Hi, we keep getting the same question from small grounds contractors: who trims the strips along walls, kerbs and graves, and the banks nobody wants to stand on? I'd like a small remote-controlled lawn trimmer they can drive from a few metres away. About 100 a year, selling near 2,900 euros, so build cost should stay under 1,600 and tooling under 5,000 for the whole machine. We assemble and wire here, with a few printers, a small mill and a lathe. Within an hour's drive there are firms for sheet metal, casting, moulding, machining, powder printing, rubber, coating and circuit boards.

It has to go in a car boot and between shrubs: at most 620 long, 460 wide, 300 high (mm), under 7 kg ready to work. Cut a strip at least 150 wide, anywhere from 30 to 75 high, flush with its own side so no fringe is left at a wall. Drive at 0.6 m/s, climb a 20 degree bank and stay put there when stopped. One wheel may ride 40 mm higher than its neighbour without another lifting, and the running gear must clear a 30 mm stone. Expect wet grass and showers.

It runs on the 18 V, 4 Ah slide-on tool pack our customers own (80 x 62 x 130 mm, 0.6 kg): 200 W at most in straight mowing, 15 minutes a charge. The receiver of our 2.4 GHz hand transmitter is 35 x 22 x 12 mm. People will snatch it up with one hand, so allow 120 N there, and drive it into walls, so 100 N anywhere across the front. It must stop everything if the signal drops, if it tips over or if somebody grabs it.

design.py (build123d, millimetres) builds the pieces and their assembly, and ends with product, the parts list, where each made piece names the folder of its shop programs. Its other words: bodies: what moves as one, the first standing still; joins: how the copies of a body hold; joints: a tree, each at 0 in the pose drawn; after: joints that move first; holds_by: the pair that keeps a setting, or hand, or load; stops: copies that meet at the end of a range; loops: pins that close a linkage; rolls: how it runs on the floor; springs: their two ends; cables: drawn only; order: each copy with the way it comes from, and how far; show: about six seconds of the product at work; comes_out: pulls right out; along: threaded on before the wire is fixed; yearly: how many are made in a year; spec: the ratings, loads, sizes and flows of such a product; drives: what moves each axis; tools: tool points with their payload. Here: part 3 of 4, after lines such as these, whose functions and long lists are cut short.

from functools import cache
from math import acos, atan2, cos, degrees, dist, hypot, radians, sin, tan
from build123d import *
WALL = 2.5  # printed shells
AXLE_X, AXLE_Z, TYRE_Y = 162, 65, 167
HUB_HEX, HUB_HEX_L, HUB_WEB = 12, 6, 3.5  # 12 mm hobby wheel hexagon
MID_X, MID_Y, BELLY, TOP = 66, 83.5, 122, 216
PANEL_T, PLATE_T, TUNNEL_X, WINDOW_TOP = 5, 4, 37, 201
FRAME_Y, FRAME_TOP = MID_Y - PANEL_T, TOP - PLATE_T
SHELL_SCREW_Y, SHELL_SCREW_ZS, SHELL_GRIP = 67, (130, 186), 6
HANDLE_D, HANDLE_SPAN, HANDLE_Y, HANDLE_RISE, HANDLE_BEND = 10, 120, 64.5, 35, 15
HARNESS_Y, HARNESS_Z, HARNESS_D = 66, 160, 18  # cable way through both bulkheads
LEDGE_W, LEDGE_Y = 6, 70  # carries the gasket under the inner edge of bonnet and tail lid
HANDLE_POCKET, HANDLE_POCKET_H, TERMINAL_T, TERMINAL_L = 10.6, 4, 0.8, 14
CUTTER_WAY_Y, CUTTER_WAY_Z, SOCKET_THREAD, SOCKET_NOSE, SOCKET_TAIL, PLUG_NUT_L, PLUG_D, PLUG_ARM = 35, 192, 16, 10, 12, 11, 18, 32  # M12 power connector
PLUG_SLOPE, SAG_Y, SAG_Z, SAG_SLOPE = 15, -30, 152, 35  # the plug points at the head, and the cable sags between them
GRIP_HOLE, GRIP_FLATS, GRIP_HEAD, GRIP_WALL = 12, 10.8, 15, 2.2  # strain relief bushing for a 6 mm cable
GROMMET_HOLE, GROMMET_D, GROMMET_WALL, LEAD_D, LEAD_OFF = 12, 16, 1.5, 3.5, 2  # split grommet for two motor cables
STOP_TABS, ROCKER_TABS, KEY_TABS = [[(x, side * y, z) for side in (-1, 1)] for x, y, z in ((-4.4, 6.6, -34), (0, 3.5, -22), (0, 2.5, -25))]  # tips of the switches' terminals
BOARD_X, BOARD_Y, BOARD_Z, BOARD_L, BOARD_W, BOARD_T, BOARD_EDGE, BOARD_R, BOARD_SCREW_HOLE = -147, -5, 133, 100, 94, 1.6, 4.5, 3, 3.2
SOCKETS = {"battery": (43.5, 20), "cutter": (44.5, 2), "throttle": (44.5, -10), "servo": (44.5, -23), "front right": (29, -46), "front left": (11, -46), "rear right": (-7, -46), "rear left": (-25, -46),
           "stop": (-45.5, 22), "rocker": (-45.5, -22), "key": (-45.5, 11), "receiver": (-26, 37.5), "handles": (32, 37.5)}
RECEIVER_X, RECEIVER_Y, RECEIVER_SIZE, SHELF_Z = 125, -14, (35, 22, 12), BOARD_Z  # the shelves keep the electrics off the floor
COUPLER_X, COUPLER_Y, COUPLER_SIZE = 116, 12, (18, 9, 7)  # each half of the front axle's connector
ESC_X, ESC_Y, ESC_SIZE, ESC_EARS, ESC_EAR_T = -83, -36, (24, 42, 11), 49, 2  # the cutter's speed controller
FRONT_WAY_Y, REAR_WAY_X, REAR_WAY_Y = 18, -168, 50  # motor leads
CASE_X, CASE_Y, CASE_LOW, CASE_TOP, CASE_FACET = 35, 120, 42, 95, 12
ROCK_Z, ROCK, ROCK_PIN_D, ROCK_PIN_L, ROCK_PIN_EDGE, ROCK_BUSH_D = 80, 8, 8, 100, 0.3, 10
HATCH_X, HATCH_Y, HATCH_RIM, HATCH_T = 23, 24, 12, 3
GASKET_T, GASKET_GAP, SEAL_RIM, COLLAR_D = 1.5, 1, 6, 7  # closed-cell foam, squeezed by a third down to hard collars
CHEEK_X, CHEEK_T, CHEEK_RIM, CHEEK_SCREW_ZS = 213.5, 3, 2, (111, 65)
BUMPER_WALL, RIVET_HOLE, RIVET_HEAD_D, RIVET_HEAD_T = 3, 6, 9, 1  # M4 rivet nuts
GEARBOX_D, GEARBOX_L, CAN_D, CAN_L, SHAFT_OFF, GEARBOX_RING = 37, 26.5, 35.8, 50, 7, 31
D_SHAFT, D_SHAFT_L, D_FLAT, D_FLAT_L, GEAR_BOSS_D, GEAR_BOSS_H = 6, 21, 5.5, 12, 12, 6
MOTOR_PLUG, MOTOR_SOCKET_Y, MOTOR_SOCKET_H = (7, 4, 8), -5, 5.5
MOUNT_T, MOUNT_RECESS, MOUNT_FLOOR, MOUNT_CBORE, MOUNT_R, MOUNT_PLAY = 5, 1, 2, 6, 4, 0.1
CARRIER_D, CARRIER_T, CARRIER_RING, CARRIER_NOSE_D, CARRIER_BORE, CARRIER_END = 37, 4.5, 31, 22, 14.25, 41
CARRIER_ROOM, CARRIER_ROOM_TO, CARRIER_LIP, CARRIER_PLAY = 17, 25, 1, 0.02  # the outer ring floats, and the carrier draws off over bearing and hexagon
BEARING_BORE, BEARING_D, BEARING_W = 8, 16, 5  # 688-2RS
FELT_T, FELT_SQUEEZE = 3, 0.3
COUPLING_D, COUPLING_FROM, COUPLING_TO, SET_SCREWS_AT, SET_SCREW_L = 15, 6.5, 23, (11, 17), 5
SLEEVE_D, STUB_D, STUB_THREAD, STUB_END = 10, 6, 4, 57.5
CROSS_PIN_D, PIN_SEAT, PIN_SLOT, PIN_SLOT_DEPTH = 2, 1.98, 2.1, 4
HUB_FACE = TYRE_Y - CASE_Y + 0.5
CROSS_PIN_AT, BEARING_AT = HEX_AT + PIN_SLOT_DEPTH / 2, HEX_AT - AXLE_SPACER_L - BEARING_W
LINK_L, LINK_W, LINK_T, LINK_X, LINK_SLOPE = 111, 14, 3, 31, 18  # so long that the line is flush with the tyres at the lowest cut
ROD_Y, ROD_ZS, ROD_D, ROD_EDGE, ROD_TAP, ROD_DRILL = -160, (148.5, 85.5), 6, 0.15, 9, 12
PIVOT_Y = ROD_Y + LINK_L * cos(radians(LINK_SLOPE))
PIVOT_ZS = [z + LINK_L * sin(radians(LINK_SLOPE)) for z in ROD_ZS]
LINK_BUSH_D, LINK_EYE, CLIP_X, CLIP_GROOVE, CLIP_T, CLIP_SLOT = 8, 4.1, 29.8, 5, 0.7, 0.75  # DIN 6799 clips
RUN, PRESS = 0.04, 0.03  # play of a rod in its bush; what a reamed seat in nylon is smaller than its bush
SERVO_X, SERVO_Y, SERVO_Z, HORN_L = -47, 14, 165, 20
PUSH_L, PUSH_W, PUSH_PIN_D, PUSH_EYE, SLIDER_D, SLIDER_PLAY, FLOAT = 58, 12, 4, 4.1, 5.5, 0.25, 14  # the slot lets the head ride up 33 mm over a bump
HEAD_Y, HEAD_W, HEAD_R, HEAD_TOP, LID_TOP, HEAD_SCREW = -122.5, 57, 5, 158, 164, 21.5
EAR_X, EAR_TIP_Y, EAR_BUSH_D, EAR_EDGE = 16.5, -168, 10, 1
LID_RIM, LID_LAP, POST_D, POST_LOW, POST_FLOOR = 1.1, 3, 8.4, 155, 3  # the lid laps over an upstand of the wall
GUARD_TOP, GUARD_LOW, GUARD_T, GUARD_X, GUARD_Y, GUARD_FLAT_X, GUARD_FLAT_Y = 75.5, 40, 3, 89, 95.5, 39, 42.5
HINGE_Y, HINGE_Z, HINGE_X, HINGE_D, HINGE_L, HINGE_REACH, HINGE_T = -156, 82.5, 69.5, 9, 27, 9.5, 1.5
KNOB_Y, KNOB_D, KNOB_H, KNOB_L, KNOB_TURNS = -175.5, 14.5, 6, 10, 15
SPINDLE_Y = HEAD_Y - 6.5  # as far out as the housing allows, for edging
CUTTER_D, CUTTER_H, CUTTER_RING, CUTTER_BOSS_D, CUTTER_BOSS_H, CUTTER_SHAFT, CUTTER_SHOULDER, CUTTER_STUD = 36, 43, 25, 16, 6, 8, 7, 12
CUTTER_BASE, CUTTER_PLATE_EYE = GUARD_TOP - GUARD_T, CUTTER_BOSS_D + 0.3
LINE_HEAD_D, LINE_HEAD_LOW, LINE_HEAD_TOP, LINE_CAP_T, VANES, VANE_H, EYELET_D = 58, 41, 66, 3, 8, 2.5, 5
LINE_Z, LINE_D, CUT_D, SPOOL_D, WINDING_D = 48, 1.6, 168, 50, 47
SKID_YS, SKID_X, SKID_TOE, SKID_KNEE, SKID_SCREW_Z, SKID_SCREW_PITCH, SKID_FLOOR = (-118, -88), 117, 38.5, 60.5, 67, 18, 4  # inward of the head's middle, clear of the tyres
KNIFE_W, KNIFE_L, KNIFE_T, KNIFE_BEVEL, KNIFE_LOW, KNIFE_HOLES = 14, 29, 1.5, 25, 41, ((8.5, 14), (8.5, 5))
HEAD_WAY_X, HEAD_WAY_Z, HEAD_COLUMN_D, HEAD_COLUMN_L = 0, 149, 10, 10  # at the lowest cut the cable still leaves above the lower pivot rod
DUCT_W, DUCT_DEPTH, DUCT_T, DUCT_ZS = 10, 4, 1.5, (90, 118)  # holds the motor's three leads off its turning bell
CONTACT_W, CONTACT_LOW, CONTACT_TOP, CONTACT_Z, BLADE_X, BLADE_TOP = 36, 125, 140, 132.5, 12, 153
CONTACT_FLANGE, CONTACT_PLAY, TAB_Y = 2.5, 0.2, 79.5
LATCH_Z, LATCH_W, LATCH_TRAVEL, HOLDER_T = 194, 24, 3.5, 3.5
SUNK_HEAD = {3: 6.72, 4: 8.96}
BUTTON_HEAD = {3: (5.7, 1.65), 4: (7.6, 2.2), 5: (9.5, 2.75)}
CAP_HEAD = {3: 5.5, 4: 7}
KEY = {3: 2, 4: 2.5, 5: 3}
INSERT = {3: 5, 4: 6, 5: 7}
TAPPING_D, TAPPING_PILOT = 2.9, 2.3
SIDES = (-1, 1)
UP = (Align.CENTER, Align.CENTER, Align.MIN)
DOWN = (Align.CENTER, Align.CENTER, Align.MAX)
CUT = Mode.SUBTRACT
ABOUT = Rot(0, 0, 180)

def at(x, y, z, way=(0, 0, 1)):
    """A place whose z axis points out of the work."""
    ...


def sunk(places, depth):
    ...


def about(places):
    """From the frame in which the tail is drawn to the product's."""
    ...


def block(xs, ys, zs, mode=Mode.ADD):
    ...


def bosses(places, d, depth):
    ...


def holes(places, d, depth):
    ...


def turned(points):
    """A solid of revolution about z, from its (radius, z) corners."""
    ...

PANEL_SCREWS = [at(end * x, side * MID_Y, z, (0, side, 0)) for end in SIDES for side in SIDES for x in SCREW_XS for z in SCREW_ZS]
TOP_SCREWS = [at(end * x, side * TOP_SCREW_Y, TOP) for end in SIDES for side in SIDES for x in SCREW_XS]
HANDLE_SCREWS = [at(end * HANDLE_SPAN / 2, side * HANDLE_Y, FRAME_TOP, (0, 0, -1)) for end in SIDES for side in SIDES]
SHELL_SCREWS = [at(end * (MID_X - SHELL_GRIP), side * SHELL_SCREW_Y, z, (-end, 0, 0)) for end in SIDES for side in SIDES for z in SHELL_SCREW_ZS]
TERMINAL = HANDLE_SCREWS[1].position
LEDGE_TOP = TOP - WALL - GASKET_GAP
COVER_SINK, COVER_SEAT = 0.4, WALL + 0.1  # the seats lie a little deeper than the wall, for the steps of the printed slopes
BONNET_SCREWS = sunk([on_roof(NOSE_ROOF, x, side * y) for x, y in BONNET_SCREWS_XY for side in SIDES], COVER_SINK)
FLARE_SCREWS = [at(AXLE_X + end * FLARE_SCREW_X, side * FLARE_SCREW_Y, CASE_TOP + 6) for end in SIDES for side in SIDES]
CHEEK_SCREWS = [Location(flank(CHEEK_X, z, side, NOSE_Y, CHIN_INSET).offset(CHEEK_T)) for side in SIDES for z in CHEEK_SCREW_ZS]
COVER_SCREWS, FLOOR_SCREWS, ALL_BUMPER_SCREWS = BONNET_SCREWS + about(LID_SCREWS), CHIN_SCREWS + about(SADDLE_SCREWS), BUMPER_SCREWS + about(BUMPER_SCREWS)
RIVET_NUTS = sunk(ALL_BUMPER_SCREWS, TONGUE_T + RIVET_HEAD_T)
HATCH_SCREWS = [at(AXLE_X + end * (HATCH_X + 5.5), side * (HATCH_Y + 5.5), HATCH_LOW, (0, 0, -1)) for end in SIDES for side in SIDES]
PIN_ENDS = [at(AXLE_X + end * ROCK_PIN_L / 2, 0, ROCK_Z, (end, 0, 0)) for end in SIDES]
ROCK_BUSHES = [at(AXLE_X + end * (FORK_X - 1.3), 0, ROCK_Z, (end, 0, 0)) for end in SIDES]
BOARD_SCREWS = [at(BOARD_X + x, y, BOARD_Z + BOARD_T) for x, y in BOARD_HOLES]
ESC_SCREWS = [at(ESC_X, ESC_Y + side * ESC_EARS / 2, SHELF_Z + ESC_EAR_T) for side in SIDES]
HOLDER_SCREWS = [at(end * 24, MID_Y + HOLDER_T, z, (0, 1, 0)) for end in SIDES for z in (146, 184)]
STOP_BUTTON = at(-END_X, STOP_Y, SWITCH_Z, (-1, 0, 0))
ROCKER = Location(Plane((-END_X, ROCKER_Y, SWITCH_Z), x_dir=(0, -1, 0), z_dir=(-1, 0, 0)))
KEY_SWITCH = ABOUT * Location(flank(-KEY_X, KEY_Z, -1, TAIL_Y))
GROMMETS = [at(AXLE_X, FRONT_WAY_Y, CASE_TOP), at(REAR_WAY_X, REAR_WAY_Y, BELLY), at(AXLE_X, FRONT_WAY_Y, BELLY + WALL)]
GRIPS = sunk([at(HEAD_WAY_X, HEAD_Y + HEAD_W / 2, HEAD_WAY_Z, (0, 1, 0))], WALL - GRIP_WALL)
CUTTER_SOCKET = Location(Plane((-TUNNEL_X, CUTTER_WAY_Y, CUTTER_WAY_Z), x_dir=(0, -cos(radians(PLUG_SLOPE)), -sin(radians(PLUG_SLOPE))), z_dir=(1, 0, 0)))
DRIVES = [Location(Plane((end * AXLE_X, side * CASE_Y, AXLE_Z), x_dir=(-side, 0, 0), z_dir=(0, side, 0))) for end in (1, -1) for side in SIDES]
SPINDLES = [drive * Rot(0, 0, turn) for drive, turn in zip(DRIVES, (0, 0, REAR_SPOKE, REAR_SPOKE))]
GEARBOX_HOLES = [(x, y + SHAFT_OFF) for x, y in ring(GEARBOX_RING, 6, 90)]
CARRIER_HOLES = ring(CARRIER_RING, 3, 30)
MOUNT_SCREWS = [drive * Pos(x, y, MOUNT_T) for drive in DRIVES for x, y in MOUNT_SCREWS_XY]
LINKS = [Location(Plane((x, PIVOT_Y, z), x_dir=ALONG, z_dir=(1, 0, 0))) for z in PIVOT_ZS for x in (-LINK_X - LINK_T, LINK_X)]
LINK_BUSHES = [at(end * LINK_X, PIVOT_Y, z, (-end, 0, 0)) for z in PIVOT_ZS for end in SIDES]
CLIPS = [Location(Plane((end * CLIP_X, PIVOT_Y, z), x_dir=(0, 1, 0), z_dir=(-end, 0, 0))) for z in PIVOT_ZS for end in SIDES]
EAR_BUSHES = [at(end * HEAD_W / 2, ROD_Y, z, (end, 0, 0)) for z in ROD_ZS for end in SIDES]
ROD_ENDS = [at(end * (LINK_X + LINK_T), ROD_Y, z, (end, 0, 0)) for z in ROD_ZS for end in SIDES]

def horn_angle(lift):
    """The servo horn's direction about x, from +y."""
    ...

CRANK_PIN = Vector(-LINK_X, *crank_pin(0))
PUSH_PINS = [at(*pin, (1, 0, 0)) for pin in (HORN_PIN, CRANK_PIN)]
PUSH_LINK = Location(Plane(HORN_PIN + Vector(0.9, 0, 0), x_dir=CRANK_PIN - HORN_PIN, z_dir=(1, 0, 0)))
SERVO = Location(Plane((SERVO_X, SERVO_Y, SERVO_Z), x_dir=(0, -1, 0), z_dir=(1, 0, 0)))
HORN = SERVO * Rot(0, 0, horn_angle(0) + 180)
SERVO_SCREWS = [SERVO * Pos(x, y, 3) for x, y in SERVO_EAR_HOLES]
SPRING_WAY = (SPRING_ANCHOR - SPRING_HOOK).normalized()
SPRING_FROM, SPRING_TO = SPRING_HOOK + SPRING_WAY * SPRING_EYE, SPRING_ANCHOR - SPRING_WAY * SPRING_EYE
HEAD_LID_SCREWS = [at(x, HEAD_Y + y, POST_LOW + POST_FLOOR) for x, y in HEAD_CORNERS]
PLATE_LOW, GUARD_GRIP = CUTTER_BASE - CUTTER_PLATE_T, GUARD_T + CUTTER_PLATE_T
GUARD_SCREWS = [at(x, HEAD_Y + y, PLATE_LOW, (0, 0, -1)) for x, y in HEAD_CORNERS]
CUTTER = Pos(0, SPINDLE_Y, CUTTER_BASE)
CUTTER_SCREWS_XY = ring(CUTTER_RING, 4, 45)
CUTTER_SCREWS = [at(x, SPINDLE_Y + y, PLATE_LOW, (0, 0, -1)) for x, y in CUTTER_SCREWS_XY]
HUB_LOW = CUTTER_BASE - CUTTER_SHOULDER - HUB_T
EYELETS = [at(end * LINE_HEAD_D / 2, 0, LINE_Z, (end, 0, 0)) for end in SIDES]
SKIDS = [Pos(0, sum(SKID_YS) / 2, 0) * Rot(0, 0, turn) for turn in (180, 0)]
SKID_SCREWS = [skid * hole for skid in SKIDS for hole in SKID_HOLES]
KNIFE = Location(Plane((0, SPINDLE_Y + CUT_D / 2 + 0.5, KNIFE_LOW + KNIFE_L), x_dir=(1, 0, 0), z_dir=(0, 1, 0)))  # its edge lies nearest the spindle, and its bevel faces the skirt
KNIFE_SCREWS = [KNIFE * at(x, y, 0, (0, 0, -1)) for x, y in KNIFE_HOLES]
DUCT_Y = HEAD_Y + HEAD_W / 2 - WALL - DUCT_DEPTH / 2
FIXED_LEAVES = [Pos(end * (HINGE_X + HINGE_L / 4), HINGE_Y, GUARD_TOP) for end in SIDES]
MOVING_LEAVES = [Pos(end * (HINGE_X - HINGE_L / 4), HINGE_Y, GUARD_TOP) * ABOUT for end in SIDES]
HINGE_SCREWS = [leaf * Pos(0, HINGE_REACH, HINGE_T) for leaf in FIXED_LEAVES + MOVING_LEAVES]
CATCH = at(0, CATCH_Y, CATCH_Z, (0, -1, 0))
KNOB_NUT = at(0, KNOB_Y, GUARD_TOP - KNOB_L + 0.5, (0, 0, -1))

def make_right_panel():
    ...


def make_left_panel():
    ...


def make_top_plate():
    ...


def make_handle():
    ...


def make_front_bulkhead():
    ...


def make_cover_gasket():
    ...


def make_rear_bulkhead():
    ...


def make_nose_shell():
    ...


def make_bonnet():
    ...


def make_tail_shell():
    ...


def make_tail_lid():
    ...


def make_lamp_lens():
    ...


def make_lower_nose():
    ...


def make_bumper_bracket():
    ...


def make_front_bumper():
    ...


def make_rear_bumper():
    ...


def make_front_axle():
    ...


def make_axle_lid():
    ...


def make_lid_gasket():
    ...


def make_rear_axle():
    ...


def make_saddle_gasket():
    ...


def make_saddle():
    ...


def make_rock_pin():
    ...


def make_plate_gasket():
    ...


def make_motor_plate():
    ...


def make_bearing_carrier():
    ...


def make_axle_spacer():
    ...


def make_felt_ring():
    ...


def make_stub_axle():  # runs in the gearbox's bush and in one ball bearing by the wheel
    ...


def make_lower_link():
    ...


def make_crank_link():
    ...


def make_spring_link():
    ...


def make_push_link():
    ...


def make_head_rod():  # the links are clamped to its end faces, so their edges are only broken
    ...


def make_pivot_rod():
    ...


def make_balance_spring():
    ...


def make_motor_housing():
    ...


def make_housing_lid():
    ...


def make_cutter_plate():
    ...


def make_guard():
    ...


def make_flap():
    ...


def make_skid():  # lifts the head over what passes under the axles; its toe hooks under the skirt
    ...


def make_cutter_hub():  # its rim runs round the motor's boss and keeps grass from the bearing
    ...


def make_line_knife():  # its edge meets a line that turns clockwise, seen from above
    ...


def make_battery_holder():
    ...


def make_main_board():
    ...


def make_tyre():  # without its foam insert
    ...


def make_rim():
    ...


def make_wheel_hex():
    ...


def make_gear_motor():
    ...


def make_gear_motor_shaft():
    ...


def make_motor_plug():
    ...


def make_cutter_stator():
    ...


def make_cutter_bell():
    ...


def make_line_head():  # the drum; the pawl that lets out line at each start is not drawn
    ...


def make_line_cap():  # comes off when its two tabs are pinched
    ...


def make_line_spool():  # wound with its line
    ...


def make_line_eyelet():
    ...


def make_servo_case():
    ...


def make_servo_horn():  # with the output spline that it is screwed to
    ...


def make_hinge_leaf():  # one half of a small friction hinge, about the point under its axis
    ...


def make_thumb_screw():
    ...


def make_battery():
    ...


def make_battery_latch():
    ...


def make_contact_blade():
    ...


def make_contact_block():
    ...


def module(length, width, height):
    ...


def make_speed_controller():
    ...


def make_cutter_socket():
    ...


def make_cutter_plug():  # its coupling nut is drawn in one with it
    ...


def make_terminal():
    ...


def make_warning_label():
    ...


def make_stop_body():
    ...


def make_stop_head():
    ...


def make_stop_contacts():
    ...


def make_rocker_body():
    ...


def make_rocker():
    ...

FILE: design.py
def make_key_switch_body():
    with BuildPart() as body:
        add(turned([(0, -20), (6, -20), (6, 0), (7.5, 0), (7.5, 1.5), (6.5, 2.5), (4.55, 2.5), (4.55, -10), (0, -10)]))
        with Locations(*KEY_TABS):
            Box(2.8, 0.5, 5, align=UP)
    return body.part


def make_key():  # in its barrel
    with BuildPart() as key:
        bosses([at(0, 0, 2.5)], 9, 12.4)
        with BuildSketch(Plane.YZ):
            with Locations((0, 12)):
                Circle(7.5)
                Circle(2, mode=CUT)
            with Locations((0, 4)):
                Rectangle(5, 5)
        extrude(amount=0.8, both=True)
    return key.part


# ---------------------------------------------------------------- standard parts


def tube(d, bore, length):
    with BuildPart() as part:
        Cylinder(d / 2, length, align=UP)
        Cylinder(bore / 2, length, align=UP, mode=CUT)
    return part.part


def dowel(d, length):
    return turned([(0, 0), (d / 2, 0), (d / 2, length), (0, length)])


def screw(head, m, length, key, top, depth):
    with BuildPart() as part:
        add(turned([(0, top), *head, (m / 2, 0.12 * m - length), (0.38 * m, -length), (0, -length)]))
        with BuildSketch(Plane.XY.offset(top)):
            RegularPolygon(key / 2, 6, major_radius=False)
        extrude(amount=-depth, mode=CUT)
    return part.part


@cache
def sunk_screw(m, length):
    return screw([(SUNK_HEAD[m] / 2, 0), (m / 2, (m - SUNK_HEAD[m]) / 2)], m, length, KEY[m], 0, 0.44 * m)


@cache
def button_screw(m, length):
    d, h = BUTTON_HEAD[m]
    return screw([(0.22 * d, h), (0.36 * d, 0.76 * h), (0.46 * d, 0.42 * h), (d / 2, 0.15 * h), (d / 2, 0), (m / 2, 0)], m, length, KEY[m], h, 0.6 * h)


@cache
def cap_screw(m, length):
    r = CAP_HEAD[m] / 2
    return screw([(0.9 * r, m), (r, 0.9 * m), (r, 0), (m / 2, 0)], m, length, KEY[m + 1], m, 0.55 * m)


def flanged_screw():  # ISO 7380-2 M4 x 12
    return screw([(1.8, 2.2), (3, 1.8), (4, 1.1), (4.7, 0.7), (4.7, 0), (2, 0)], 4, 12, KEY[4], 2.2, 1.3)


def set_screw(m, length):
    return screw([(m / 2, 0)], m, length, m / 2, 0, 1.5)


def shoulder_screw():
    return screw([(3.5, 7.2), (3.5, 4.2), (PUSH_PIN_D / 2, 4.2), (PUSH_PIN_D / 2, 0), (1.5, 0)], 3, 4, 2, 7.2, 1.5)

@cache
def tapping_screw(length):
    with BuildPart() as part:
        add(turned([(0, 2.4), (1.8, 2.4), (2.75, 1.4), (2.75, 0), (TAPPING_D / 2, 0), (TAPPING_D / 2, 2.3 - length), (0.3, -length), (0, -length)]))
        with Locations((0, 0, 2.4)):
            Box(3, 0.7, 1.4, align=DOWN, mode=CUT)
            Box(0.7, 3, 1.4, align=DOWN, mode=CUT)
    return part.part


@cache
def insert(m):
    return turned([(m / 2, 0), (m / 2 + 0.5, 0), (m / 2 + 0.5, -INSERT[m]), (m / 2, -INSERT[m])])


def nut(m, flats, height, collar):
    with BuildPart() as part:
        with BuildSketch():
            RegularPolygon(flats / 2, 6, major_radius=False)
        extrude(amount=height)
        add(turned([(0, 0), *collar, (0, collar[-1][1])]))
        Cylinder(m / 2, 2 * height, align=UP, mode=CUT)
    return part.part


def bush(bore, d, length, flange, t):
    return turned([(bore / 2, t), (flange / 2, t), (flange / 2, 0), (d / 2, 0), (d / 2, t + 0.4 - length), (d / 2 - 0.3, t - length), (bore / 2, t - length)])


def make_rivet_nut():
    r = RIVET_HOLE / 2
    return turned([(2.35, RIVET_HEAD_T), (RIVET_HEAD_D / 2, RIVET_HEAD_T), (RIVET_HEAD_D / 2, 0), (r, 0), (r, -8.3), (r - 0.4, -8.7), (2, -8.7), (2, -4.2), (2.35, -4.2)])


def make_grommet():
    r, flange, low = GROMMET_HOLE / 2, GROMMET_D / 2, -GROMMET_WALL
    with BuildPart() as grommet:
        add(turned([(0, 2), (flange - 1, 2), (flange, 1), (flange, 0), (r, 0), (r, low), (flange, low), (flange, low - 1), (flange - 1, low - 2), (4, low - 2), (4, 1.2), (0, 1.2)]))
        holes([at(side * LEAD_OFF, 0, 2) for side in SIDES], LEAD_D, 1)
        block((-LEAD_OFF, flange), (-0.05, 0.05), (low - 2, 2), CUT)  # leads are laid in with their plugs on
    return grommet.part


def make_cable_tie():  # closed round two motor cables
    with BuildPart() as tie:
        with BuildSketch():
            SlotCenterToCenter(2 * LEAD_OFF, LEAD_D + 2)
            with Locations((0, LEAD_D / 2 + 2.5)):
                Rectangle(4.5, 4)
            SlotCenterToCenter(2 * LEAD_OFF, LEAD_D, mode=CUT)
        extrude(amount=-2.5)
    return tie.part


def make_strain_relief():
    r, head = GRIP_HOLE / 2, GRIP_HEAD / 2
    with BuildPart() as bushing:
        add(turned([(3, 6.4), (head - 0.8, 6.4), (head, 5.6), (head, 0), (r - 0.1, 0), (r - 0.1, -2.5), (r + 0.5, -2.5), (r - 0.9, -9.6), (3, -9.6)]))
        for side in SIDES:
            block((-head, head), (side * (GRIP_FLATS / 2 - 0.1), side * head), (-9.6, 0), CUT)
            block((-head, head), (side * (GRIP_FLATS / 2 + 1.2), side * head), (0, 6.4), CUT)
    return bushing.part


def make_clip():
    with BuildPart() as clip:
        add(tube(11, CLIP_GROOVE, CLIP_T))
        block((0, 6), (-2.05, 2.05), (0, CLIP_T), CUT)
    return clip.part


# ---------------------------------------------------------------- assembly

if __name__ == "__main__":
    here, spindle = Location(), Pos(0, SPINDLE_Y, 0)
    each = lambda shape, places: [place * shape for place in places]
    on_drives = lambda *points: [drive * Pos(*point) for drive in DRIVES for point in points]
    on_spindles = lambda *places: [spindle * place for spindle in SPINDLES for place in places]
    wheels = on_spindles(Pos(0, 0, TYRE_Y - CASE_Y))
    assembly = Compound(children=[
        here * make_right_panel(),  # Right panel-1
        here * make_left_panel(),  # Left panel-1
        Pos(0, 0, FRAME_TOP) * make_top_plate(),  # Top plate-1
        *each(make_handle(), [Pos(0, side * HANDLE_Y, TOP) for side in SIDES]),  # Handle
        here * make_rear_bulkhead(),  # Rear bulkhead-1
        here * make_front_bulkhead(),  # Front bulkhead-1
        here * make_nose_shell(),  # Nose shell-1
        here * make_bonnet(),  # Bonnet-1
        ABOUT * make_tail_shell(),  # Tail shell-1
        ABOUT * make_tail_lid(),  # Tail lid-1
        ABOUT * make_lamp_lens(),  # Lamp lens-1
        here * make_lower_nose(),  # Lower nose-1
        here * make_bumper_bracket(),  # Bumper bracket-1
        here * make_front_bumper(),  # Front bumper-1
        ABOUT * make_rear_bumper(),  # Rear bumper-1
        *each(sunk_screw(4, 12), PANEL_SCREWS),  # Panel screw
        *each(insert(4), sunk(PANEL_SCREWS, PANEL_T)),  # Panel insert
        *each(sunk_screw(4, 10), TOP_SCREWS),  # Top screw
        *each(insert(4), sunk(TOP_SCREWS, PLATE_T)),  # Top insert
        *each(button_screw(5, 12), [place * Pos(0, 0, TERMINAL_T * (place.position == TERMINAL)) for place in HANDLE_SCREWS]),  # Handle screw
        Pos(TERMINAL) * make_terminal(),  # Handle terminal-1
        Pos(0, 0, TOP) * make_warning_label(),  # Warning label-1
        *each(make_cover_gasket(), [Pos(end * (MID_X + LEDGE_W / 2), 0, LEDGE_TOP) for end in SIDES]),  # Cover gasket
        *each(cap_screw(4, 12), SHELL_SCREWS),  # Shell screw
        *each(insert(4), sunk(SHELL_SCREWS, SHELL_GRIP)),  # Shell insert
        *each(sunk_screw(3, 8), COVER_SCREWS),  # Cover screw
        *each(insert(3), sunk(COVER_SCREWS, COVER_SEAT - COVER_SINK)),  # Cover insert
        *each(button_screw(4, 10), FLOOR_SCREWS),  # Floor screw
        *each(insert(4), sunk(FLOOR_SCREWS, WALL)),  # Floor insert
        *each(button_screw(5, 10), CHEEK_SCREWS),  # Bracket screw
        *each(insert(5), sunk(CHEEK_SCREWS, CHEEK_T)),  # Bracket insert
        *each(button_screw(4, 16), ALL_BUMPER_SCREWS),  # Bumper screw
        *each(make_rivet_nut(), RIVET_NUTS),  # Rivet nut

        here * make_front_axle(),  # Front axle housing-1
        here * make_axle_lid(),  # Axle lid-1
        Pos(AXLE_X, 0, CASE_LOW - (GASKET_GAP + GASKET_T) / 2) * make_lid_gasket(),  # Lid gasket-1
        *each(button_screw(3, 10), HATCH_SCREWS),  # Axle lid screw
        *each(insert(3), sunk(HATCH_SCREWS, HATCH_T + GASKET_GAP)),  # Axle lid insert
        at(AXLE_X, 0, ROCK_Z, (1, 0, 0)) * make_rock_pin(),  # Rock pin-1
        *each(bush(ROCK_PIN_D, ROCK_BUSH_D, 10, 15, 1), ROCK_BUSHES),  # Rock bush
        *each(tube(10, 5.3, 1), PIN_ENDS),  # Pin washer
        *each(button_screw(5, 8), sunk(PIN_ENDS, -1)),  # Pin screw
        ABOUT * make_rear_axle(),  # Rear axle housing-1
        ABOUT * Pos(0, 0, CASE_TOP + (GASKET_GAP - GASKET_T) / 2) * make_saddle_gasket(),  # Saddle gasket-1
        ABOUT * make_saddle(),  # Saddle-1
        *each(cap_screw(3, 12), about(FLARE_SCREWS)),  # Saddle screw
        *each(insert(3), sunk(about(FLARE_SCREWS), 6)),  # Saddle insert
        *each(make_grommet(), GROMMETS),  # Grommet
        *each(make_cable_tie(), sunk(GROMMETS[:2], GROMMET_WALL + 2)),  # Cable tie
        *each(make_strain_relief(), GRIPS),  # Strain relief

        *each(make_gear_motor(), DRIVES),  # Gear motor
        *each(make_gear_motor_shaft(), SPINDLES),  # Gear motor shaft
        *each(make_motor_plug(), DRIVES),  # Motor plug
        *each(make_motor_plate(), DRIVES),  # Motor plate
        *each(make_plate_gasket(), sunk(DRIVES, (GASKET_GAP + GASKET_T) / 2)),  # Plate gasket
        *each(button_screw(3, 5), on_drives(*[(x, y, MOUNT_FLOOR) for x, y in GEARBOX_HOLES[::2]])),  # Gearbox screw
        *each(cap_screw(3, 10), MOUNT_SCREWS),  # Plate screw
        *each(insert(3), sunk(MOUNT_SCREWS, MOUNT_T)),  # Plate insert
        *each(make_bearing_carrier(), DRIVES),  # Bearing carrier
        *each(cap_screw(3, 8), on_drives(*[(x, y, MOUNT_T - MOUNT_RECESS + CARRIER_T) for x, y in CARRIER_HOLES])),  # Carrier screw
        *each(tube(BEARING_D, 11, BEARING_W), on_spindles(Pos(0, 0, BEARING_AT))),  # Bearing outer ring
        *each(tube(10.6, BEARING_BORE, BEARING_W), on_spindles(Pos(0, 0, BEARING_AT))),  # Bearing inner ring
        *each(make_axle_spacer(), on_spindles(Pos(0, 0, BEARING_AT + BEARING_W))),  # Axle spacer
        *each(make_felt_ring(), on_drives((0, 0, CARRIER_END - CARRIER_LIP - FELT_T))),  # Felt ring
        *each(make_stub_axle(), SPINDLES),  # Stub axle
        *each(set_screw(4, SET_SCREW_L), on_spindles(*[at(0, D_FLAT - D_SHAFT / 2 + SET_SCREW_L, z, (0, 1, 0)) for z in SET_SCREWS_AT])),  # Coupling set screw
        *each(make_wheel_hex(), SPINDLES),  # Wheel hexagon
        *each(dowel(CROSS_PIN_D, 10), on_spindles(at(0, -5, CROSS_PIN_AT, (0, 1, 0)))),  # Cross pin
        *each(make_rim(), wheels),  # Rim
        *each(make_tyre(), wheels),  # Tyre
        *each(nut(STUB_THREAD, 7, 4.6, [(5, 0), (5, 0.8), (3.5, 1.5)]), on_spindles(Pos(0, 0, HUB_FACE + HUB_WEB))),  # Wheel nut

        LINKS[0] * make_crank_link(),  # Crank link-1
        LINKS[1] * make_spring_link(),  # Spring link-1
        *each(make_lower_link(), LINKS[2:]),  # Lower link
        *each(bush(ROD_D, LINK_BUSH_D, 4, 12, 1), LINK_BUSHES),  # Link bush
        *each(make_pivot_rod(), [at(0, PIVOT_Y, z, (1, 0, 0)) for z in PIVOT_ZS]),  # Pivot rod
        *each(make_clip(), CLIPS),  # Pivot clip
        *each(make_head_rod(), [at(0, ROD_Y, z, (1, 0, 0)) for z in ROD_ZS]),  # Head rod
        *each(bush(ROD_D, EAR_BUSH_D, 14, 14, 2), EAR_BUSHES),  # Ear bush
        *each(tube(12, 4.3, 1), ROD_ENDS),  # Rod washer
        *each(flanged_screw(), sunk(ROD_ENDS, -1)),  # Rod screw
        SERVO * make_servo_case(),  # Servo case-1
        HORN * make_servo_horn(),  # Servo horn-1
        *each(cap_screw(3, 8), SERVO_SCREWS),  # Servo screw
        *each(tube(7, 3.2, 0.5), sunk(SERVO_SCREWS, 0.5)),  # Servo washer
        *each(insert(3), sunk(SERVO_SCREWS, 3)),  # Servo insert
        PUSH_LINK * make_push_link(),  # Push link-1
        PUSH_PINS[0] * tube(9, 4.3, 0.8),  # Push link washer-1
        at(*(CRANK_PIN + Vector(0.8, 0, 0)), (-1, 0, 0)) * bush(PUSH_PIN_D + RUN, SLIDER_D, 4, 9.5, 0.75),  # Slot bush-1
        *each(shoulder_screw(), PUSH_PINS),  # Shoulder screw
        at(*SPRING_FROM, SPRING_WAY) * make_balance_spring(),  # Balance spring-1

        here * make_motor_housing(),  # Motor housing-1
        here * make_housing_lid(),  # Housing lid-1
        *each(cap_screw(3, 8), HEAD_LID_SCREWS),  # Housing lid screw
        *each(insert(3), sunk(HEAD_LID_SCREWS, POST_FLOOR) + sunk(GUARD_SCREWS, GUARD_GRIP)),  # Housing insert
        CATCH * insert(4),  # Catch insert-1
        Pos(0, 0, PLATE_LOW) * make_cutter_plate(),  # Cutter plate-1
        CUTTER * make_cutter_stator(),  # Cutter motor stator-1
        CUTTER * make_cutter_bell(),  # Cutter motor bell-1
        *each(sunk_screw(3, 8), CUTTER_SCREWS),  # Cutter motor screw
        Pos(0, SPINDLE_Y, HUB_LOW) * make_cutter_hub(),  # Cutter hub-1
        spindle * make_line_head(),  # Line head-1
        spindle * make_line_spool(),  # Line spool-1
        spindle * make_line_cap(),  # Line cap-1
        *each(make_line_eyelet(), [spindle * place for place in EYELETS]),  # Line eyelet
        *each(dowel(LINE_D, (CUT_D - WINDING_D) / 2), [spindle * place for place in sunk(EYELETS, (LINE_HEAD_D - WINDING_D) / 2)]),  # Trimmer line
        here * make_guard(),  # Guard-1
        *each(sunk_screw(3, 12), GUARD_SCREWS),  # Guard screw
        *each(make_skid(), SKIDS),  # Skid
        *each(cap_screw(3, 10), SKID_SCREWS),  # Skid screw
        *each(insert(3), sunk(SKID_SCREWS, SKID_FLOOR)),  # Skid insert
        KNIFE * make_line_knife(),  # Line knife-1
        *each(button_screw(3, 6), KNIFE_SCREWS),  # Knife screw
        *each(insert(3), sunk(KNIFE_SCREWS, KNIFE_T)),  # Knife insert
        here * make_flap(),  # Flap-1
        *each(make_hinge_leaf(), FIXED_LEAVES),  # Hinge fixed leaf
        *each(make_hinge_leaf(), MOVING_LEAVES),  # Hinge moving leaf
        *each(button_screw(3, 6), HINGE_SCREWS),  # Hinge screw
        *each(insert(3), sunk(HINGE_SCREWS, HINGE_T)),  # Hinge insert
        Pos(0, KNOB_Y, GUARD_TOP) * make_thumb_screw(),  # Thumb screw-1
        KNOB_NUT * insert(4),  # Thumb screw insert-1

        here * make_battery_holder(),  # Battery holder-1
        *each(sunk_screw(4, 10), HOLDER_SCREWS),  # Holder screw
        *each(insert(4), sunk(HOLDER_SCREWS, HOLDER_T)),  # Holder insert
        here * make_contact_block(),  # Contact block-1
        *each(make_contact_blade(), [Pos(side * BLADE_X, 0, 0) for side in SIDES]),  # Contact blade
        here * make_battery(),  # Battery-1
        here * make_battery_latch(),  # Battery latch-1
        Pos(BOARD_X, 0, BOARD_Z) * make_main_board(),  # Main board-1
        *each(tapping_screw(9.5), BOARD_SCREWS),  # Board screw
        Pos(ESC_X, ESC_Y, SHELF_Z) * make_speed_controller(),  # Speed controller-1
        *each(tapping_screw(9.5), ESC_SCREWS),  # Controller screw
        CUTTER_SOCKET * make_cutter_socket(),  # Cutter socket-1
        CUTTER_SOCKET * Pos(0, 0, -WALL - 3) * nut(SOCKET_THREAD, 19, 3, [(9, 0), (9, 3)]),  # Cutter socket nut-1
        CUTTER_SOCKET * make_cutter_plug(),  # Cutter plug-1
        Pos(RECEIVER_X, RECEIVER_Y, SHELF_Z) * module(*RECEIVER_SIZE),  # Receiver-1
        Pos(COUPLER_X - COUPLER_SIZE[0] / 2, COUPLER_Y, SHELF_Z) * module(*COUPLER_SIZE),  # Axle socket-1
        Pos(COUPLER_X + COUPLER_SIZE[0] / 2, COUPLER_Y, SHELF_Z) * module(*COUPLER_SIZE),  # Axle plug-1
        STOP_BUTTON * make_stop_body(),  # Stop button body-1
        STOP_BUTTON * make_stop_head(),  # Stop button head-1
        STOP_BUTTON * Pos(0, 0, -WALL - 4) * tube(20, 16, 4),  # Stop button nut-1
        STOP_BUTTON * make_stop_contacts(),  # Stop button contacts-1
        ROCKER * make_rocker_body(),  # Main switch body-1
        ROCKER * make_rocker(),  # Main switch rocker-1
        KEY_SWITCH * make_key_switch_body(),  # Key switch body-1
        KEY_SWITCH * make_key(),  # Key-1
        KEY_SWITCH * Pos(0, 0, -WALL - 2.5) * nut(12, 15, 2.5, [(7, 0), (7, 2.5)]),  # Key switch nut-1
    ])

# ---------------------------------------------------------------- product

GREY, BLACK, WHITE = "#3b3c3d plastic", "#232528 plastic", "#e9e6df plastic"
ALUMINIUM, SHEET, STAINLESS = "aluminium 6061-T6", "aluminium 5052-H32", "stainless steel 303"
X, Y, Z = [1, 0, 0], [0, 1, 0], [0, 0, 1]
BACK, RIGHT, BELOW = [-1, 0, 0], [0, -1, 0], [0, 0, -1]
WHEELS = ("front right wheel", "front left wheel", "rear right wheel", "rear left wheel")

MADE = {
    "Right panel": ("ASA", GREY), "Left panel": ("ASA", GREY), "Top plate": (SHEET, "#555352 paint"), "Handle": ("stainless steel 304", "polished steel"),
    "Rear bulkhead": ("PA12", BLACK), "Front bulkhead": ("PA12", BLACK), "Nose shell": ("PA12", GREY), "Bonnet": ("PA12", WHITE), "Tail shell": ("ASA", GREY), "Tail lid": ("PA12", GREY),
    "Lamp lens": ("PETG", "#b9b9b2 plastic"), "Lower nose": ("PA12", WHITE), "Bumper bracket": ("PA12", BLACK), "Front bumper": ("HDPE", WHITE), "Rear bumper": ("HDPE", WHITE),
    "Front axle housing": ("PA12", BLACK), "Axle lid": ("PA12", BLACK), "Lid gasket": ("foam", "black rubber"), "Rock pin": (STAINLESS, "steel"),
    "Rear axle housing": ("PA12", BLACK), "Saddle gasket": ("foam", "black rubber"), "Saddle": ("PA12", BLACK),
    "Motor plate": (ALUMINIUM, "black anodised aluminium"), "Bearing carrier": (ALUMINIUM, "aluminium"), "Felt ring": ("felt", "grey felt"),
    "Stub axle": (STAINLESS, "steel"),
    "Crank link": (ALUMINIUM, "aluminium"), "Spring link": (ALUMINIUM, "aluminium"), "Lower link": (ALUMINIUM, "aluminium"), "Push link": (ALUMINIUM, "aluminium"),
    "Pivot rod": (STAINLESS, "blackened steel"), "Head rod": (STAINLESS, "steel"), "Balance spring": ("stainless steel 304", "steel"),
    "Motor housing": ("PA12", WHITE), "Housing lid": ("PA12", WHITE), "Cutter plate": (SHEET, "aluminium"), "Cutter hub": (ALUMINIUM, "aluminium"), "Skid": ("PA12", BLACK),
    "Guard": ("PA12", WHITE), "Line knife": ("stainless steel 420", "steel"), "Flap": ("PA12", WHITE), "Battery holder": ("PA12", BLACK), "Main board": ("FR4", "green"),
    "Plate gasket": ("foam", "black rubber"), "Axle spacer": (ALUMINIUM, "aluminium"), "Cover gasket": ("foam", "black rubber"),
}
STANDARD = {
    "ISO10642 M4x12": ("Panel screw",), "ISO10642 M4x10": ("Top screw", "Holder screw"), "ISO10642 M3x8": ("Cover screw", "Cutter motor screw"), "ISO10642 M3x12": ("Guard screw",),
    "ISO7380 M5x12": ("Handle screw",), "ISO7380 M5x10": ("Bracket screw",), "ISO7380 M5x8": ("Pin screw",), "ISO7380 M4x16": ("Bumper screw",), "ISO7380 M4x10": ("Floor screw",),
    "ISO7380 M3x10": ("Axle lid screw",), "ISO7380 M3x6": ("Knife screw", "Hinge screw"), "ISO7380 M3x5": ("Gearbox screw",),
    "ISO4762 M4x12": ("Shell screw",), "ISO4762 M3x12": ("Saddle screw",), "ISO4762 M3x10": ("Plate screw", "Skid screw"), "ISO4762 M3x8": ("Carrier screw", "Servo screw", "Housing lid screw"),
    "ISO4026 M4x5": ("Coupling set screw",), "TAPPING 2.9x9.5": ("Board screw", "Controller screw"), "DIN6799 5": ("Pivot clip",), "ISO7089 M3": ("Servo washer",),
    "ISO7089 M5": ("Pin washer",), "NYLON M4": ("Push link washer",), "ISO2338 2x10": ("Cross pin",),
    "BEARING 688": ("Bearing outer ring", "Bearing inner ring"), "INSERT M5x7": ("Bracket insert",),
    "INSERT M4x6": ("Panel insert", "Top insert", "Shell insert", "Floor insert", "Catch insert", "Thumb screw insert", "Holder insert"),
    "INSERT M3x5": ("Cover insert", "Axle lid insert", "Saddle insert", "Plate insert", "Housing insert", "Knife insert", "Hinge insert", "Servo insert", "Skid insert"),
}
BLACK_SCREWS = ("Housing lid screw", "Saddle screw", "Plate screw", "Skid screw")


def xyz(vector):
    return [round(value, 4) for value in vector]


def way(place):
    return xyz(Plane(place).z_dir)


def thread(male, d, pitch, start, end, x=0, y=0):
    return {"male": male, "d": d, "pitch": pitch, "from": xyz((x, y, start)), "to": xyz((x, y, end))}


def unit(bought, parts):
    """The pieces of one bought item, each with its material, finish, grams and threads."""
    return {name: {"bought": bought, "material": material, "finish": finish, "grams": grams, **({"threads": threads} if threads else {})} for name, (material, finish, grams, *threads) in parts.items()}


def springy(pieces):
    return {name: {**piece, "flexible": True} for name, piece in pieces.items()}


def copies(name, numbers):
    return [f"{name}-{n}" for n in (range(1, numbers + 1) if isinstance(numbers, int) else numbers)]


def share(k, count):
    """The numbers of the k-th set of so many copies."""
    return range(k * count + 1, (k + 1) * count + 1)


def one(*names):
    return [f"{name}-1" for name in names]


def put(names, direction=None, travel=20):
    names = [names] if isinstance(names, str) else names
    return {"put": names, "from": direction, "travel": travel} if direction else {"put": names}


def fit(name, places, numbers=None, travel=16):
    """Steps that put the copies in along the axes of their places, those of one direction together."""
    steps = {}
    for n in numbers or range(1, len(places) + 1):
        steps.setdefault(tuple(way(places[n - 1])), []).append(f"{name}-{n}")
    return [put(names, list(direction), travel) for direction, names in steps.items()]


def tied(name):
    return {"put": [name], "in_place": "tied"}


def group(name, *steps):
    return {"group": name, "steps": [step for some in steps for step in (some if isinstance(some, list) else [some])]}


def hinge(name, on, moves, point, axis, **more):
    return {"name": name, "type": "hinge", "on": on, "moves": moves, "at": xyz(point), "axis": axis, **more}


def servo_turn(lift):
    """How far the servo turns to raise the links by that angle."""
    return round(horn_angle(lift) - horn_angle(0), 2)


def drive_unit(k):
    """Motor, plate, stub axle and bearing of one wheel."""
    n, out = k + 1, way(DRIVES[k])
    inward, radial = [-v for v in out], way(SPINDLES[k] * at(0, 0, 0, Y))
    return [group(f"stub {n}", put(f"Stub axle-{n}"), put([f"Bearing outer ring-{n}", f"Bearing inner ring-{n}"], out, 30), put(f"Axle spacer-{n}", out, 25), put(f"Cross pin-{n}", radial, 14)),
            group(f"carrier {n}", put(f"Bearing carrier-{n}"), put(f"Felt ring-{n}", inward, 40)),
            group(f"drive {n}", put(f"Motor plate-{n}"), put([f"Gear motor-{n}", f"Gear motor shaft-{n}"], inward, 25), put(copies("Gearbox screw", share(k, 3)), out, 10), put(f"@stub {n}", out),
                  put(copies("Coupling set screw", share(k, 2)), radial, 8), put(f"@carrier {n}", out, 60), put(copies("Carrier screw", share(k, 3)), out, 12), put(f"Wheel hexagon-{n}", out, 25), put(f"Motor plug-{n}", inward, 10))]


def drive_in(k):
    return [put(f"Plate gasket-{k + 1}", way(DRIVES[k]), 10), put(f"@drive {k + 1}", way(DRIVES[k]), 90), *fit("Plate screw", MOUNT_SCREWS, share(k, 4))]


def still_with_axle(k):
    n = [k + 1]
    return [copy for name, numbers in (("Gear motor", n), ("Motor plate", n), ("Plate gasket", n), ("Gearbox screw", share(k, 3)), ("Plate screw", share(k, 4)), ("Plate insert", share(k, 4)), ("Bearing carrier", n), ("Carrier screw", share(k, 3)),
                                       ("Bearing outer ring", n), ("Felt ring", n), ("Motor plug", n)) for copy in copies(name, numbers)]


def turning_with_wheel(k):
    return [f"{name}-{k + 1}" for name in ("Gear motor shaft", "Stub axle", "Axle spacer", "Wheel hexagon", "Cross pin", "Rim", "Tyre", "Wheel nut", "Bearing inner ring")] + copies("Coupling set screw", share(k, 2))


# Each insert, and the pieces that its copies are melted into, in turn
MELTED = {
    "Panel insert": [("Rear bulkhead", 8), ("Front bulkhead", 8)], "Top insert": [("Rear bulkhead", 4), ("Front bulkhead", 4)], "Shell insert": [("Tail shell", 4), ("Nose shell", 4)],
    "Cover insert": [("Nose shell", 4), ("Tail shell", 2)], "Floor insert": [("Lower nose", 4), ("Saddle", 4)], "Bracket insert": [("Lower nose", 4)],
    "Axle lid insert": [("Front axle housing", 4)], "Saddle insert": [("Rear axle housing", 4)], "Plate insert": [("Front axle housing", 8), ("Rear axle housing", 8)], "Housing insert": [("Motor housing", 8)],
    "Catch insert": [("Motor housing", 1)], "Skid insert": [("Guard", 4)], "Knife insert": [("Guard", 2)], "Hinge insert": [("Guard", 2), ("Flap", 2)], "Thumb screw insert": [("Guard", 1)], "Holder insert": [("Left panel", 4)],
    "Servo insert": [("Rear bulkhead", 4)],
}
LIFT_LINKS = ["Crank link-1", "Spring link-1", "Lower link-1", "Lower link-2"]
LINE_HEAD = one("Line head", "Line spool", "Line cap") + copies("Line eyelet", 2) + copies("Trimmer line", 2)

ORDER = [
    *[step for k in range(4) for step in drive_unit(k)],
    group("front axle", put("Front axle housing-1"), fit("Plate insert", MOUNT_SCREWS, range(1, 9)), fit("Axle lid insert", HATCH_SCREWS), fit("Rock bush", ROCK_BUSHES), fit("Grommet", GROMMETS, [1]), tied("Cable tie-1"),
          drive_in(0), drive_in(1), put("Lid gasket-1", BELOW), put("Axle lid-1", BELOW), fit("Axle lid screw", HATCH_SCREWS)),
    group("saddle", put("Saddle-1"), fit("Floor insert", FLOOR_SCREWS, range(5, 9)), fit("Grommet", GROMMETS, [2]), tied("Cable tie-2")),
    group("rear axle", put("Rear axle housing-1"), fit("Plate insert", MOUNT_SCREWS, range(9, 17)), fit("Saddle insert", FLARE_SCREWS), drive_in(2), drive_in(3),
          put("Saddle gasket-1", Z), put("@saddle", Z), fit("Saddle screw", FLARE_SCREWS, travel=30)),

    group("tail", put("Tail shell-1"), fit("Shell insert", SHELL_SCREWS, range(1, 5)), fit("Cover insert", COVER_SCREWS, (5, 6)), put("Lamp lens-1", Z),
          put("@rear axle", BELOW), fit("Floor screw", FLOOR_SCREWS, range(5, 9)), put("Main board-1", Z, 90), fit("Board screw", BOARD_SCREWS), put("Speed controller-1", Z, 80), fit("Controller screw", ESC_SCREWS),
          put(one("Stop button body", "Stop button head"), BACK), put("Stop button nut-1", X, 10), put("Stop button contacts-1", X, 5), put(one("Main switch body", "Main switch rocker"), BACK, 25),
          put(one("Key switch body", "Key"), way(KEY_SWITCH), 30), put("Key switch nut-1", [-v for v in way(KEY_SWITCH)], 25)),
    group("lower nose", put("Lower nose-1"), fit("Floor insert", FLOOR_SCREWS, range(1, 5)), fit("Bracket insert", CHEEK_SCREWS), put("@front axle", BELOW, 70), put("Rock pin-1", X, 130),
          fit("Pin washer", PIN_ENDS, travel=30), fit("Pin screw", PIN_ENDS, travel=30)),
    group("nose", put("Nose shell-1"), fit("Shell insert", SHELL_SCREWS, range(5, 9)), fit("Cover insert", COVER_SCREWS, range(1, 5)), put("@lower nose", BELOW), fit("Floor screw", FLOOR_SCREWS, range(1, 5)), fit("Grommet", GROMMETS, [3]), put("Receiver-1", Z, 80),
          put(one("Axle socket", "Axle plug"), Z, 80)),
    group("front half", put("Front bulkhead-1"), fit("Panel insert", PANEL_SCREWS, range(9, 17)), fit("Top insert", TOP_SCREWS, range(5, 9)), put("@nose", X), fit("Shell screw", SHELL_SCREWS, range(5, 9), 35)),
    *[group(f"link {n}", put(LIFT_LINKS[n - 1]), fit("Link bush", LINK_BUSHES, [n], 8)) for n in (1, 2, 3, 4)],
    group("holder", put("Battery holder-1"), put(one("Contact block") + copies("Contact blade", 2), RIGHT, 25)),
    group("left panel", put("Left panel-1"), fit("Holder insert", HOLDER_SCREWS), put("@holder", Y), fit("Holder screw", HOLDER_SCREWS, travel=30)),
    group("top", put("Top plate-1"), put(copies("Handle", 2), Z), put("Handle terminal-1", BELOW), fit("Handle screw", HANDLE_SCREWS), put("Warning label-1", Z)),
    group("cutter", put("Cutter plate-1"), put(one("Cutter motor stator", "Cutter motor bell"), Z, 25), fit("Cutter motor screw", CUTTER_SCREWS)),
    group("guard", put("Guard-1"), fit("Knife insert", KNIFE_SCREWS), fit("Hinge insert", HINGE_SCREWS, (1, 2)), put("Thumb screw insert-1", BELOW), put("Line knife-1", RIGHT, 10), fit("Knife screw", KNIFE_SCREWS),
          fit("Skid insert", SKID_SCREWS), put("Skid-1", BACK), put("Skid-2", X), fit("Skid screw", SKID_SCREWS, travel=36)),
    group("flap", put("Flap-1"), fit("Hinge insert", HINGE_SCREWS, (3, 4))),
    group("head", put("Motor housing-1"), put(copies("Housing insert", 4), Z, 50), put(copies("Housing insert", range(5, 9)), BELOW), put("Catch insert-1", RIGHT), fit("Ear bush", EAR_BUSHES),
          put("@guard", BELOW), put("@cutter", BELOW, 80), fit("Guard screw", GUARD_SCREWS), fit("Strain relief", GRIPS), put("Cutter hub-1", BELOW, 35), put(LINE_HEAD, BELOW, 35),
          put("Housing lid-1", Z), fit("Housing lid screw", HEAD_LID_SCREWS), put(copies("Head rod", 2), X, 65)),
    group("front bumper", put("Front bumper-1"), fit("Rivet nut", ALL_BUMPER_SCREWS, range(1, 5))),
    group("rear bumper", put("Rear bumper-1"), fit("Rivet nut", ALL_BUMPER_SCREWS, range(5, 9))),
    put("Rear bulkhead-1"), *fit("Panel insert", PANEL_SCREWS, range(1, 9)), *fit("Top insert", TOP_SCREWS, range(1, 5)), *fit("Servo insert", SERVO_SCREWS), put("Cutter socket-1", X), put("Cutter socket nut-1", BACK, 30),
    put("@tail", BACK), *fit("Shell screw", SHELL_SCREWS, range(1, 5), 35), put(one("Servo case", "Servo horn"), X, 45), *fit("Servo washer", SERVO_SCREWS), *fit("Servo screw", SERVO_SCREWS, travel=12),
    *[group(name, put(f"Pivot rod-{k + 1}"), put(copies("Pivot clip", share(k, 2)), RIGHT, 10), put(f"@link {2 * k + 1}", BACK), put(f"@link {2 * k + 2}", X)) for k, name in enumerate(("upper links", "lower links"))],
    put("@upper links", X), put("@lower links", X), put(one("Push link washer", "Slot bush"), X, 10), put("Push link-1", X, 10), put(copies("Shoulder screw", 2), X, 12),
    put("@front half", X), put("Right panel-1", RIGHT, 90), put("@left panel", Y), *fit("Panel screw", PANEL_SCREWS), put("Balance spring-1", BACK, 15),
    put("@head", RIGHT, 150), *[put([f"Rod screw-{n}", f"Rod washer-{n}"], way(place), 16) for n, place in enumerate(ROD_ENDS, 1)], put("Cutter plug-1", X, 10),
    put("@flap", RIGHT), put(copies("Hinge fixed leaf", 2) + copies("Hinge moving leaf", 2), Z), *fit("Hinge screw", HINGE_SCREWS), put("Thumb screw-1", Z),
    put("@top", Z), *fit("Top screw", TOP_SCREWS), put(copies("Cover gasket", 2), Z),
    put("Bonnet-1", way(BONNET_SCREWS[0])), put("Tail lid-1", Z), *fit("Cover screw", COVER_SCREWS),
    put("Bumper bracket-1", X, 45), *fit("Bracket screw", CHEEK_SCREWS), *[{"put": [name], "path": [[0, 0, 2], [end * 45, 0, 0]]} for name, end in (("@front bumper", 1), ("@rear bumper", -1))],
    *fit("Bumper screw", ALL_BUMPER_SCREWS),
    *[step for k in range(4) for step in (put([f"Rim-{k + 1}", f"Tyre-{k + 1}"], way(DRIVES[k]), 60), put(f"Wheel nut-{k + 1}", way(DRIVES[k]), 30))],
    put(one("Battery", "Battery latch"), Z, 110),
]


def cable(d, colour, *points):
    """A cable through points, each x, y, z, then its body if that is not the first, then its direction if that is not the way from the point before to the next."""
    through = []
    for k, (x, y, z, *more) in enumerate(points):
        before, after = Vector(*points[max(k - 1, 0)][:3]), Vector(*points[min(k + 1, len(points) - 1)][:3])
        body = next((item for item in more if isinstance(item, str)), "body")
        direction = next((item for item in more if isinstance(item, list)), xyz((after - before).normalized()))
        through.append([body, xyz((x, y, z)), direction])
    return {"d": d, "finish": f"{colour} rubber", "through": through}


def plug(name, dx=0, dy=0):
    x, y = SOCKETS[name]
    return BOARD_X + x + dx, y + dy, BOARD_Z + BOARD_T + 9, BELOW


def over(name, dx, dy, z):
    x, y = SOCKETS[name]
    return BOARD_X + x + dx, y + dy, z


def harness(dy, dz):
    """Rearward through the cable ways of both bulkheads."""
    return [(x, HARNESS_Y + dy, HARNESS_Z + dz, BACK) for x in (MID_X + WALL, TUNNEL_X, -TUNNEL_X, -MID_X - WALL)]


MOTOR_PLUG_Y, MOTOR_PLUG_Z = CASE_Y - GEARBOX_L - CAN_L - 0.5 - MOTOR_PLUG[2], AXLE_Z + MOTOR_SOCKET_Y
HEAD_WALL = HEAD_Y + HEAD_W / 2
ESC_TOP, COUPLER_Z = SHELF_Z + ESC_SIZE[2], SHELF_Z + COUPLER_SIZE[2] / 2
PLUG_END = (CUTTER_SOCKET * Pos(PLUG_ARM, 0, SOCKET_NOSE + PLUG_NUT_L + PLUG_D / 2 + 1)).position


def front_motor_cables(side, name):
    """From the motor's plug to the axle's, and from the axle's socket to the board."""
    x, y = AXLE_X + side * LEAD_OFF, COUPLER_Y + side * LEAD_OFF
    return [cable(LEAD_D, "black", (AXLE_X, side * MOTOR_PLUG_Y, MOTOR_PLUG_Z, "front axle", [0, -side, 0]), *([(x, 0, MOTOR_PLUG_Z, "front axle", Y)] if side < 0 else []), (x, FRONT_WAY_Y, 78, "front axle", Z),
                  (x, FRONT_WAY_Y, CASE_TOP + 2, "front axle", Z), (x, FRONT_WAY_Y, BELLY + WALL, Z), (AXLE_X - 16, y + 2, COUPLER_Z + 2, BACK), (COUPLER_X + COUPLER_SIZE[0], y, COUPLER_Z, BACK)),
            cable(LEAD_D, "black", (COUPLER_X - COUPLER_SIZE[0], y, COUPLER_Z, BACK), (84 + 2 * side, 36, 150, [0, 0.85, 0.5]), *harness(2.2 * side + 1, 5), (-104, 42 + 3 * side, 176), over(name, 0, 14, 168), plug(name))]


def rear_motor_cable(side, name):
    x = REAR_WAY_X + side * LEAD_OFF
    return cable(LEAD_D, "black", (-AXLE_X, side * MOTOR_PLUG_Y, MOTOR_PLUG_Z, [0, -side, 0]), (x, 18, 80, [0, 0.2, 0.98]), (x, REAR_WAY_Y, BELLY - 8, Z), (x, REAR_WAY_Y, BOARD_Z + 6, Z),
                 (x, 24, 166, RIGHT), over(name, 0, 14, 162), plug(name))


def cutter_cable():
    """Drag-chain PUR cable, 106 free. It swings between the pivot rods like a fifth link: the plug's end is about as far from the head at every height."""
    rising = lambda angle: xyz((0, cos(radians(angle)), sin(radians(angle))))
    return cable(6, "black", (HEAD_WAY_X, HEAD_WALL - 10, HEAD_WAY_Z, "head", Y), (HEAD_WAY_X, HEAD_WALL + 7, HEAD_WAY_Z, "head", Y),
                 (PLUG_END.X, SAG_Y, SAG_Z, rising(SAG_SLOPE)), (*PLUG_END, rising(PLUG_SLOPE)))


def phase_leads(k):
    """One phase from the speed controller to the cutter's socket, and from the end of the cable's jacket down the housing's duct to the motor."""
    x, y, run = HEAD_WAY_X + 2.7 * k, CUTTER_WAY_Y - 3.5 * k, ESC_X + 7 + 3 * k
    return [cable(2.5, "red", (ESC_X + 5 + 3 * k, ESC_Y - 17, ESC_TOP, Z), (run, ESC_Y + 20, CUTTER_WAY_Z, Y), (run, y - 22, CUTTER_WAY_Z, Y), (-TUNNEL_X - SOCKET_TAIL, y, CUTTER_WAY_Z, X)),
            cable(2.5, "red", (HEAD_WAY_X + 1.7 * k, HEAD_WALL - 10, HEAD_WAY_Z, "head", RIGHT), (x, HEAD_WALL - 19, HEAD_WAY_Z - 9, "head", BELOW), *[(x, DUCT_Y, z, "head", BELOW) for z in DUCT_ZS[::-1]],
                  (x, SPINDLE_Y + CUTTER_D / 2, CUTTER_BASE + 5.5, "head", RIGHT))]


def battery_wire(side, colour):
    return cable(3.8, colour, (side * BLADE_X, TAB_Y, CONTACT_Z, RIGHT), (side * BLADE_X, FRAME_Y - 1, CONTACT_Z, RIGHT), (side * BLADE_X - 7, HARNESS_Y - 2 * side - 4, 143), *harness(-2.1 * side, -4.5)[2:],
                 over("battery", 3, 14 + 3.6 * side, 163), plug("battery", 0, 3.6 * side))


def switch_wires(name, colour, place, tabs, rise):
    """Two wires from the tabs of a switch to its socket."""
    return [cable(1.6, colour, (*(place * Pos(*tab)).position, [-v for v in way(place)]), over(name, rise[0], rise[1] + side, rise[2]), plug(name, 0, side)) for side, tab in zip(SIDES, tabs)]


product = {
    "name": "Remote-controlled lawn mower",
    "yearly": 100,
    "pieces": {
        **{name: {"folder": name.lower().replace(" ", "_"), "material": material, "finish": finish} for name, (material, finish) in MADE.items()},
        **{name: {"bought": size, **({"finish": "blackened stainless steel" if name in BLACK_SCREWS else "stainless steel"} if size.startswith(("ISO", "DIN")) else {})} for size, names in STANDARD.items() for name in names},
        **unit("spur gear motor 37 mm with long can, 18 V 18 W, 70:1, 100 rpm, 0.8 N m at 1 A, 6 mm D shaft, 2-pole socket", {
            "Gear motor": ("steel", "zinc steel", 250, *[thread(False, 3, 0.5, 0, -3.5, x, y) for x, y in GEARBOX_HOLES]), "Gear motor shaft": ("steel", "steel", 6)}),
        **unit("hobby truck wheel 130 x 73 with glued tyre and foam insert, 12 mm hexagon", {"Rim": ("PA6", WHITE, 50), "Tyre": ("rubber", "black rubber", 135)}),
        **unit("keyed crimp plug, 2-pole, 3 A", {"Motor plug": ("PA6", "white plastic", 0.3)}),
        **unit("hobby wheel hexagon 12 x 6, 6 mm bore, with pin slot", {"Wheel hexagon": ("aluminium", "aluminium", 1.4)}),
        **unit("brushless outrunner trimmer motor 36 x 43, 18 V 150 W, 700 rpm/V, 8 mm shaft in two sealed ball bearings, M8 end", {
            "Cutter motor stator": ("steel", "black anodised aluminium", 90, *[thread(False, 3, 0.5, 0, 6, x, y) for x, y in CUTTER_SCREWS_XY]),
            "Cutter motor bell": ("steel", "black anodised aluminium", 70, thread(True, CUTTER_SHAFT, 1.25, -CUTTER_SHOULDER, -CUTTER_SHOULDER - CUTTER_STUD))}),
        **unit("self-feeding trimmer head 58 mm, 12000 rpm, M8, with snap-on cap, steel eyelets and a spool of 4 m of 1.6 mm twin line", {
            "Line head": ("PA6-GF30", "black plastic", 26, thread(False, CUTTER_SHAFT, 1.25, HUB_LOW, HUB_LOW - CUTTER_STUD)), "Line spool": ("PA6", "orange plastic", 17), "Line cap": ("PA6", "black plastic", 8),
            "Line eyelet": ("steel", "steel", 0.5), "Trimmer line": ("PA6", "orange plastic", 0.15)}),
        **unit("brushless speed controller 18 V 30 A, potted in a finned case, with governor and active braking", {"Speed controller": ("aluminium", "black anodised aluminium", 26)}),
        **unit("panel socket M12 power, 3-pole, keyed, 63 V 12 A, IP67, M16 x 1.5, with nut", {
            "Cutter socket": ("brass", "chrome", 14, thread(True, SOCKET_THREAD, 1.5, -0.5, -SOCKET_TAIL), thread(False, 12, 1, SOCKET_NOSE, 2)), "Cutter socket nut": ("brass", "chrome", 3, thread(False, SOCKET_THREAD, 1.5, 0, 3))}),
        **unit("angled cable plug M12 power, 3-pole, keyed, 63 V 12 A, IP67", {"Cutter plug": ("PA6", "black plastic", 20, thread(True, 12, 1, SOCKET_NOSE, 3))}),
        **unit("sealed wire-to-wire connector, 4-pole, keyed and latched, 3 A", {"Axle socket": ("PA6", "black plastic", 2), "Axle plug": ("PA6", "black plastic", 2)}),
        **unit("crimp ring terminal M5, bare", {"Handle terminal": ("copper", "zinc steel", 0.7)}),
        **unit("self-adhesive warning label 90 x 50, printed plastic film: wear eye protection, keep others 15 m away", {"Warning label": ("PETG", "yellow plastic", 1.7)}),
        **unit("hobby servo standard 65 g, digital, 7.4 V, 3.2 N m, with aluminium horn", {
            "Servo case": ("PA6", "black plastic", 60), "Servo horn": ("aluminium", "red anodised aluminium", 5, thread(False, 3, 0.5, -LINK_X - SERVO_X, -LINK_X - SERVO_X - 4, HORN_L))}),
        **unit("slide-on tool battery 18 V 4 Ah, lithium-ion, with protection board and thermistor", {"Battery": ("PC-ABS", "#17181a plastic", 595), "Battery latch": ("PA6", "#17181a plastic", 5)}),
        **unit("contact block for slide-on tool battery, 18 V 30 A", {"Contact block": ("PA6", "black plastic", 8), "Contact blade": ("brass", "brass", 2)}),
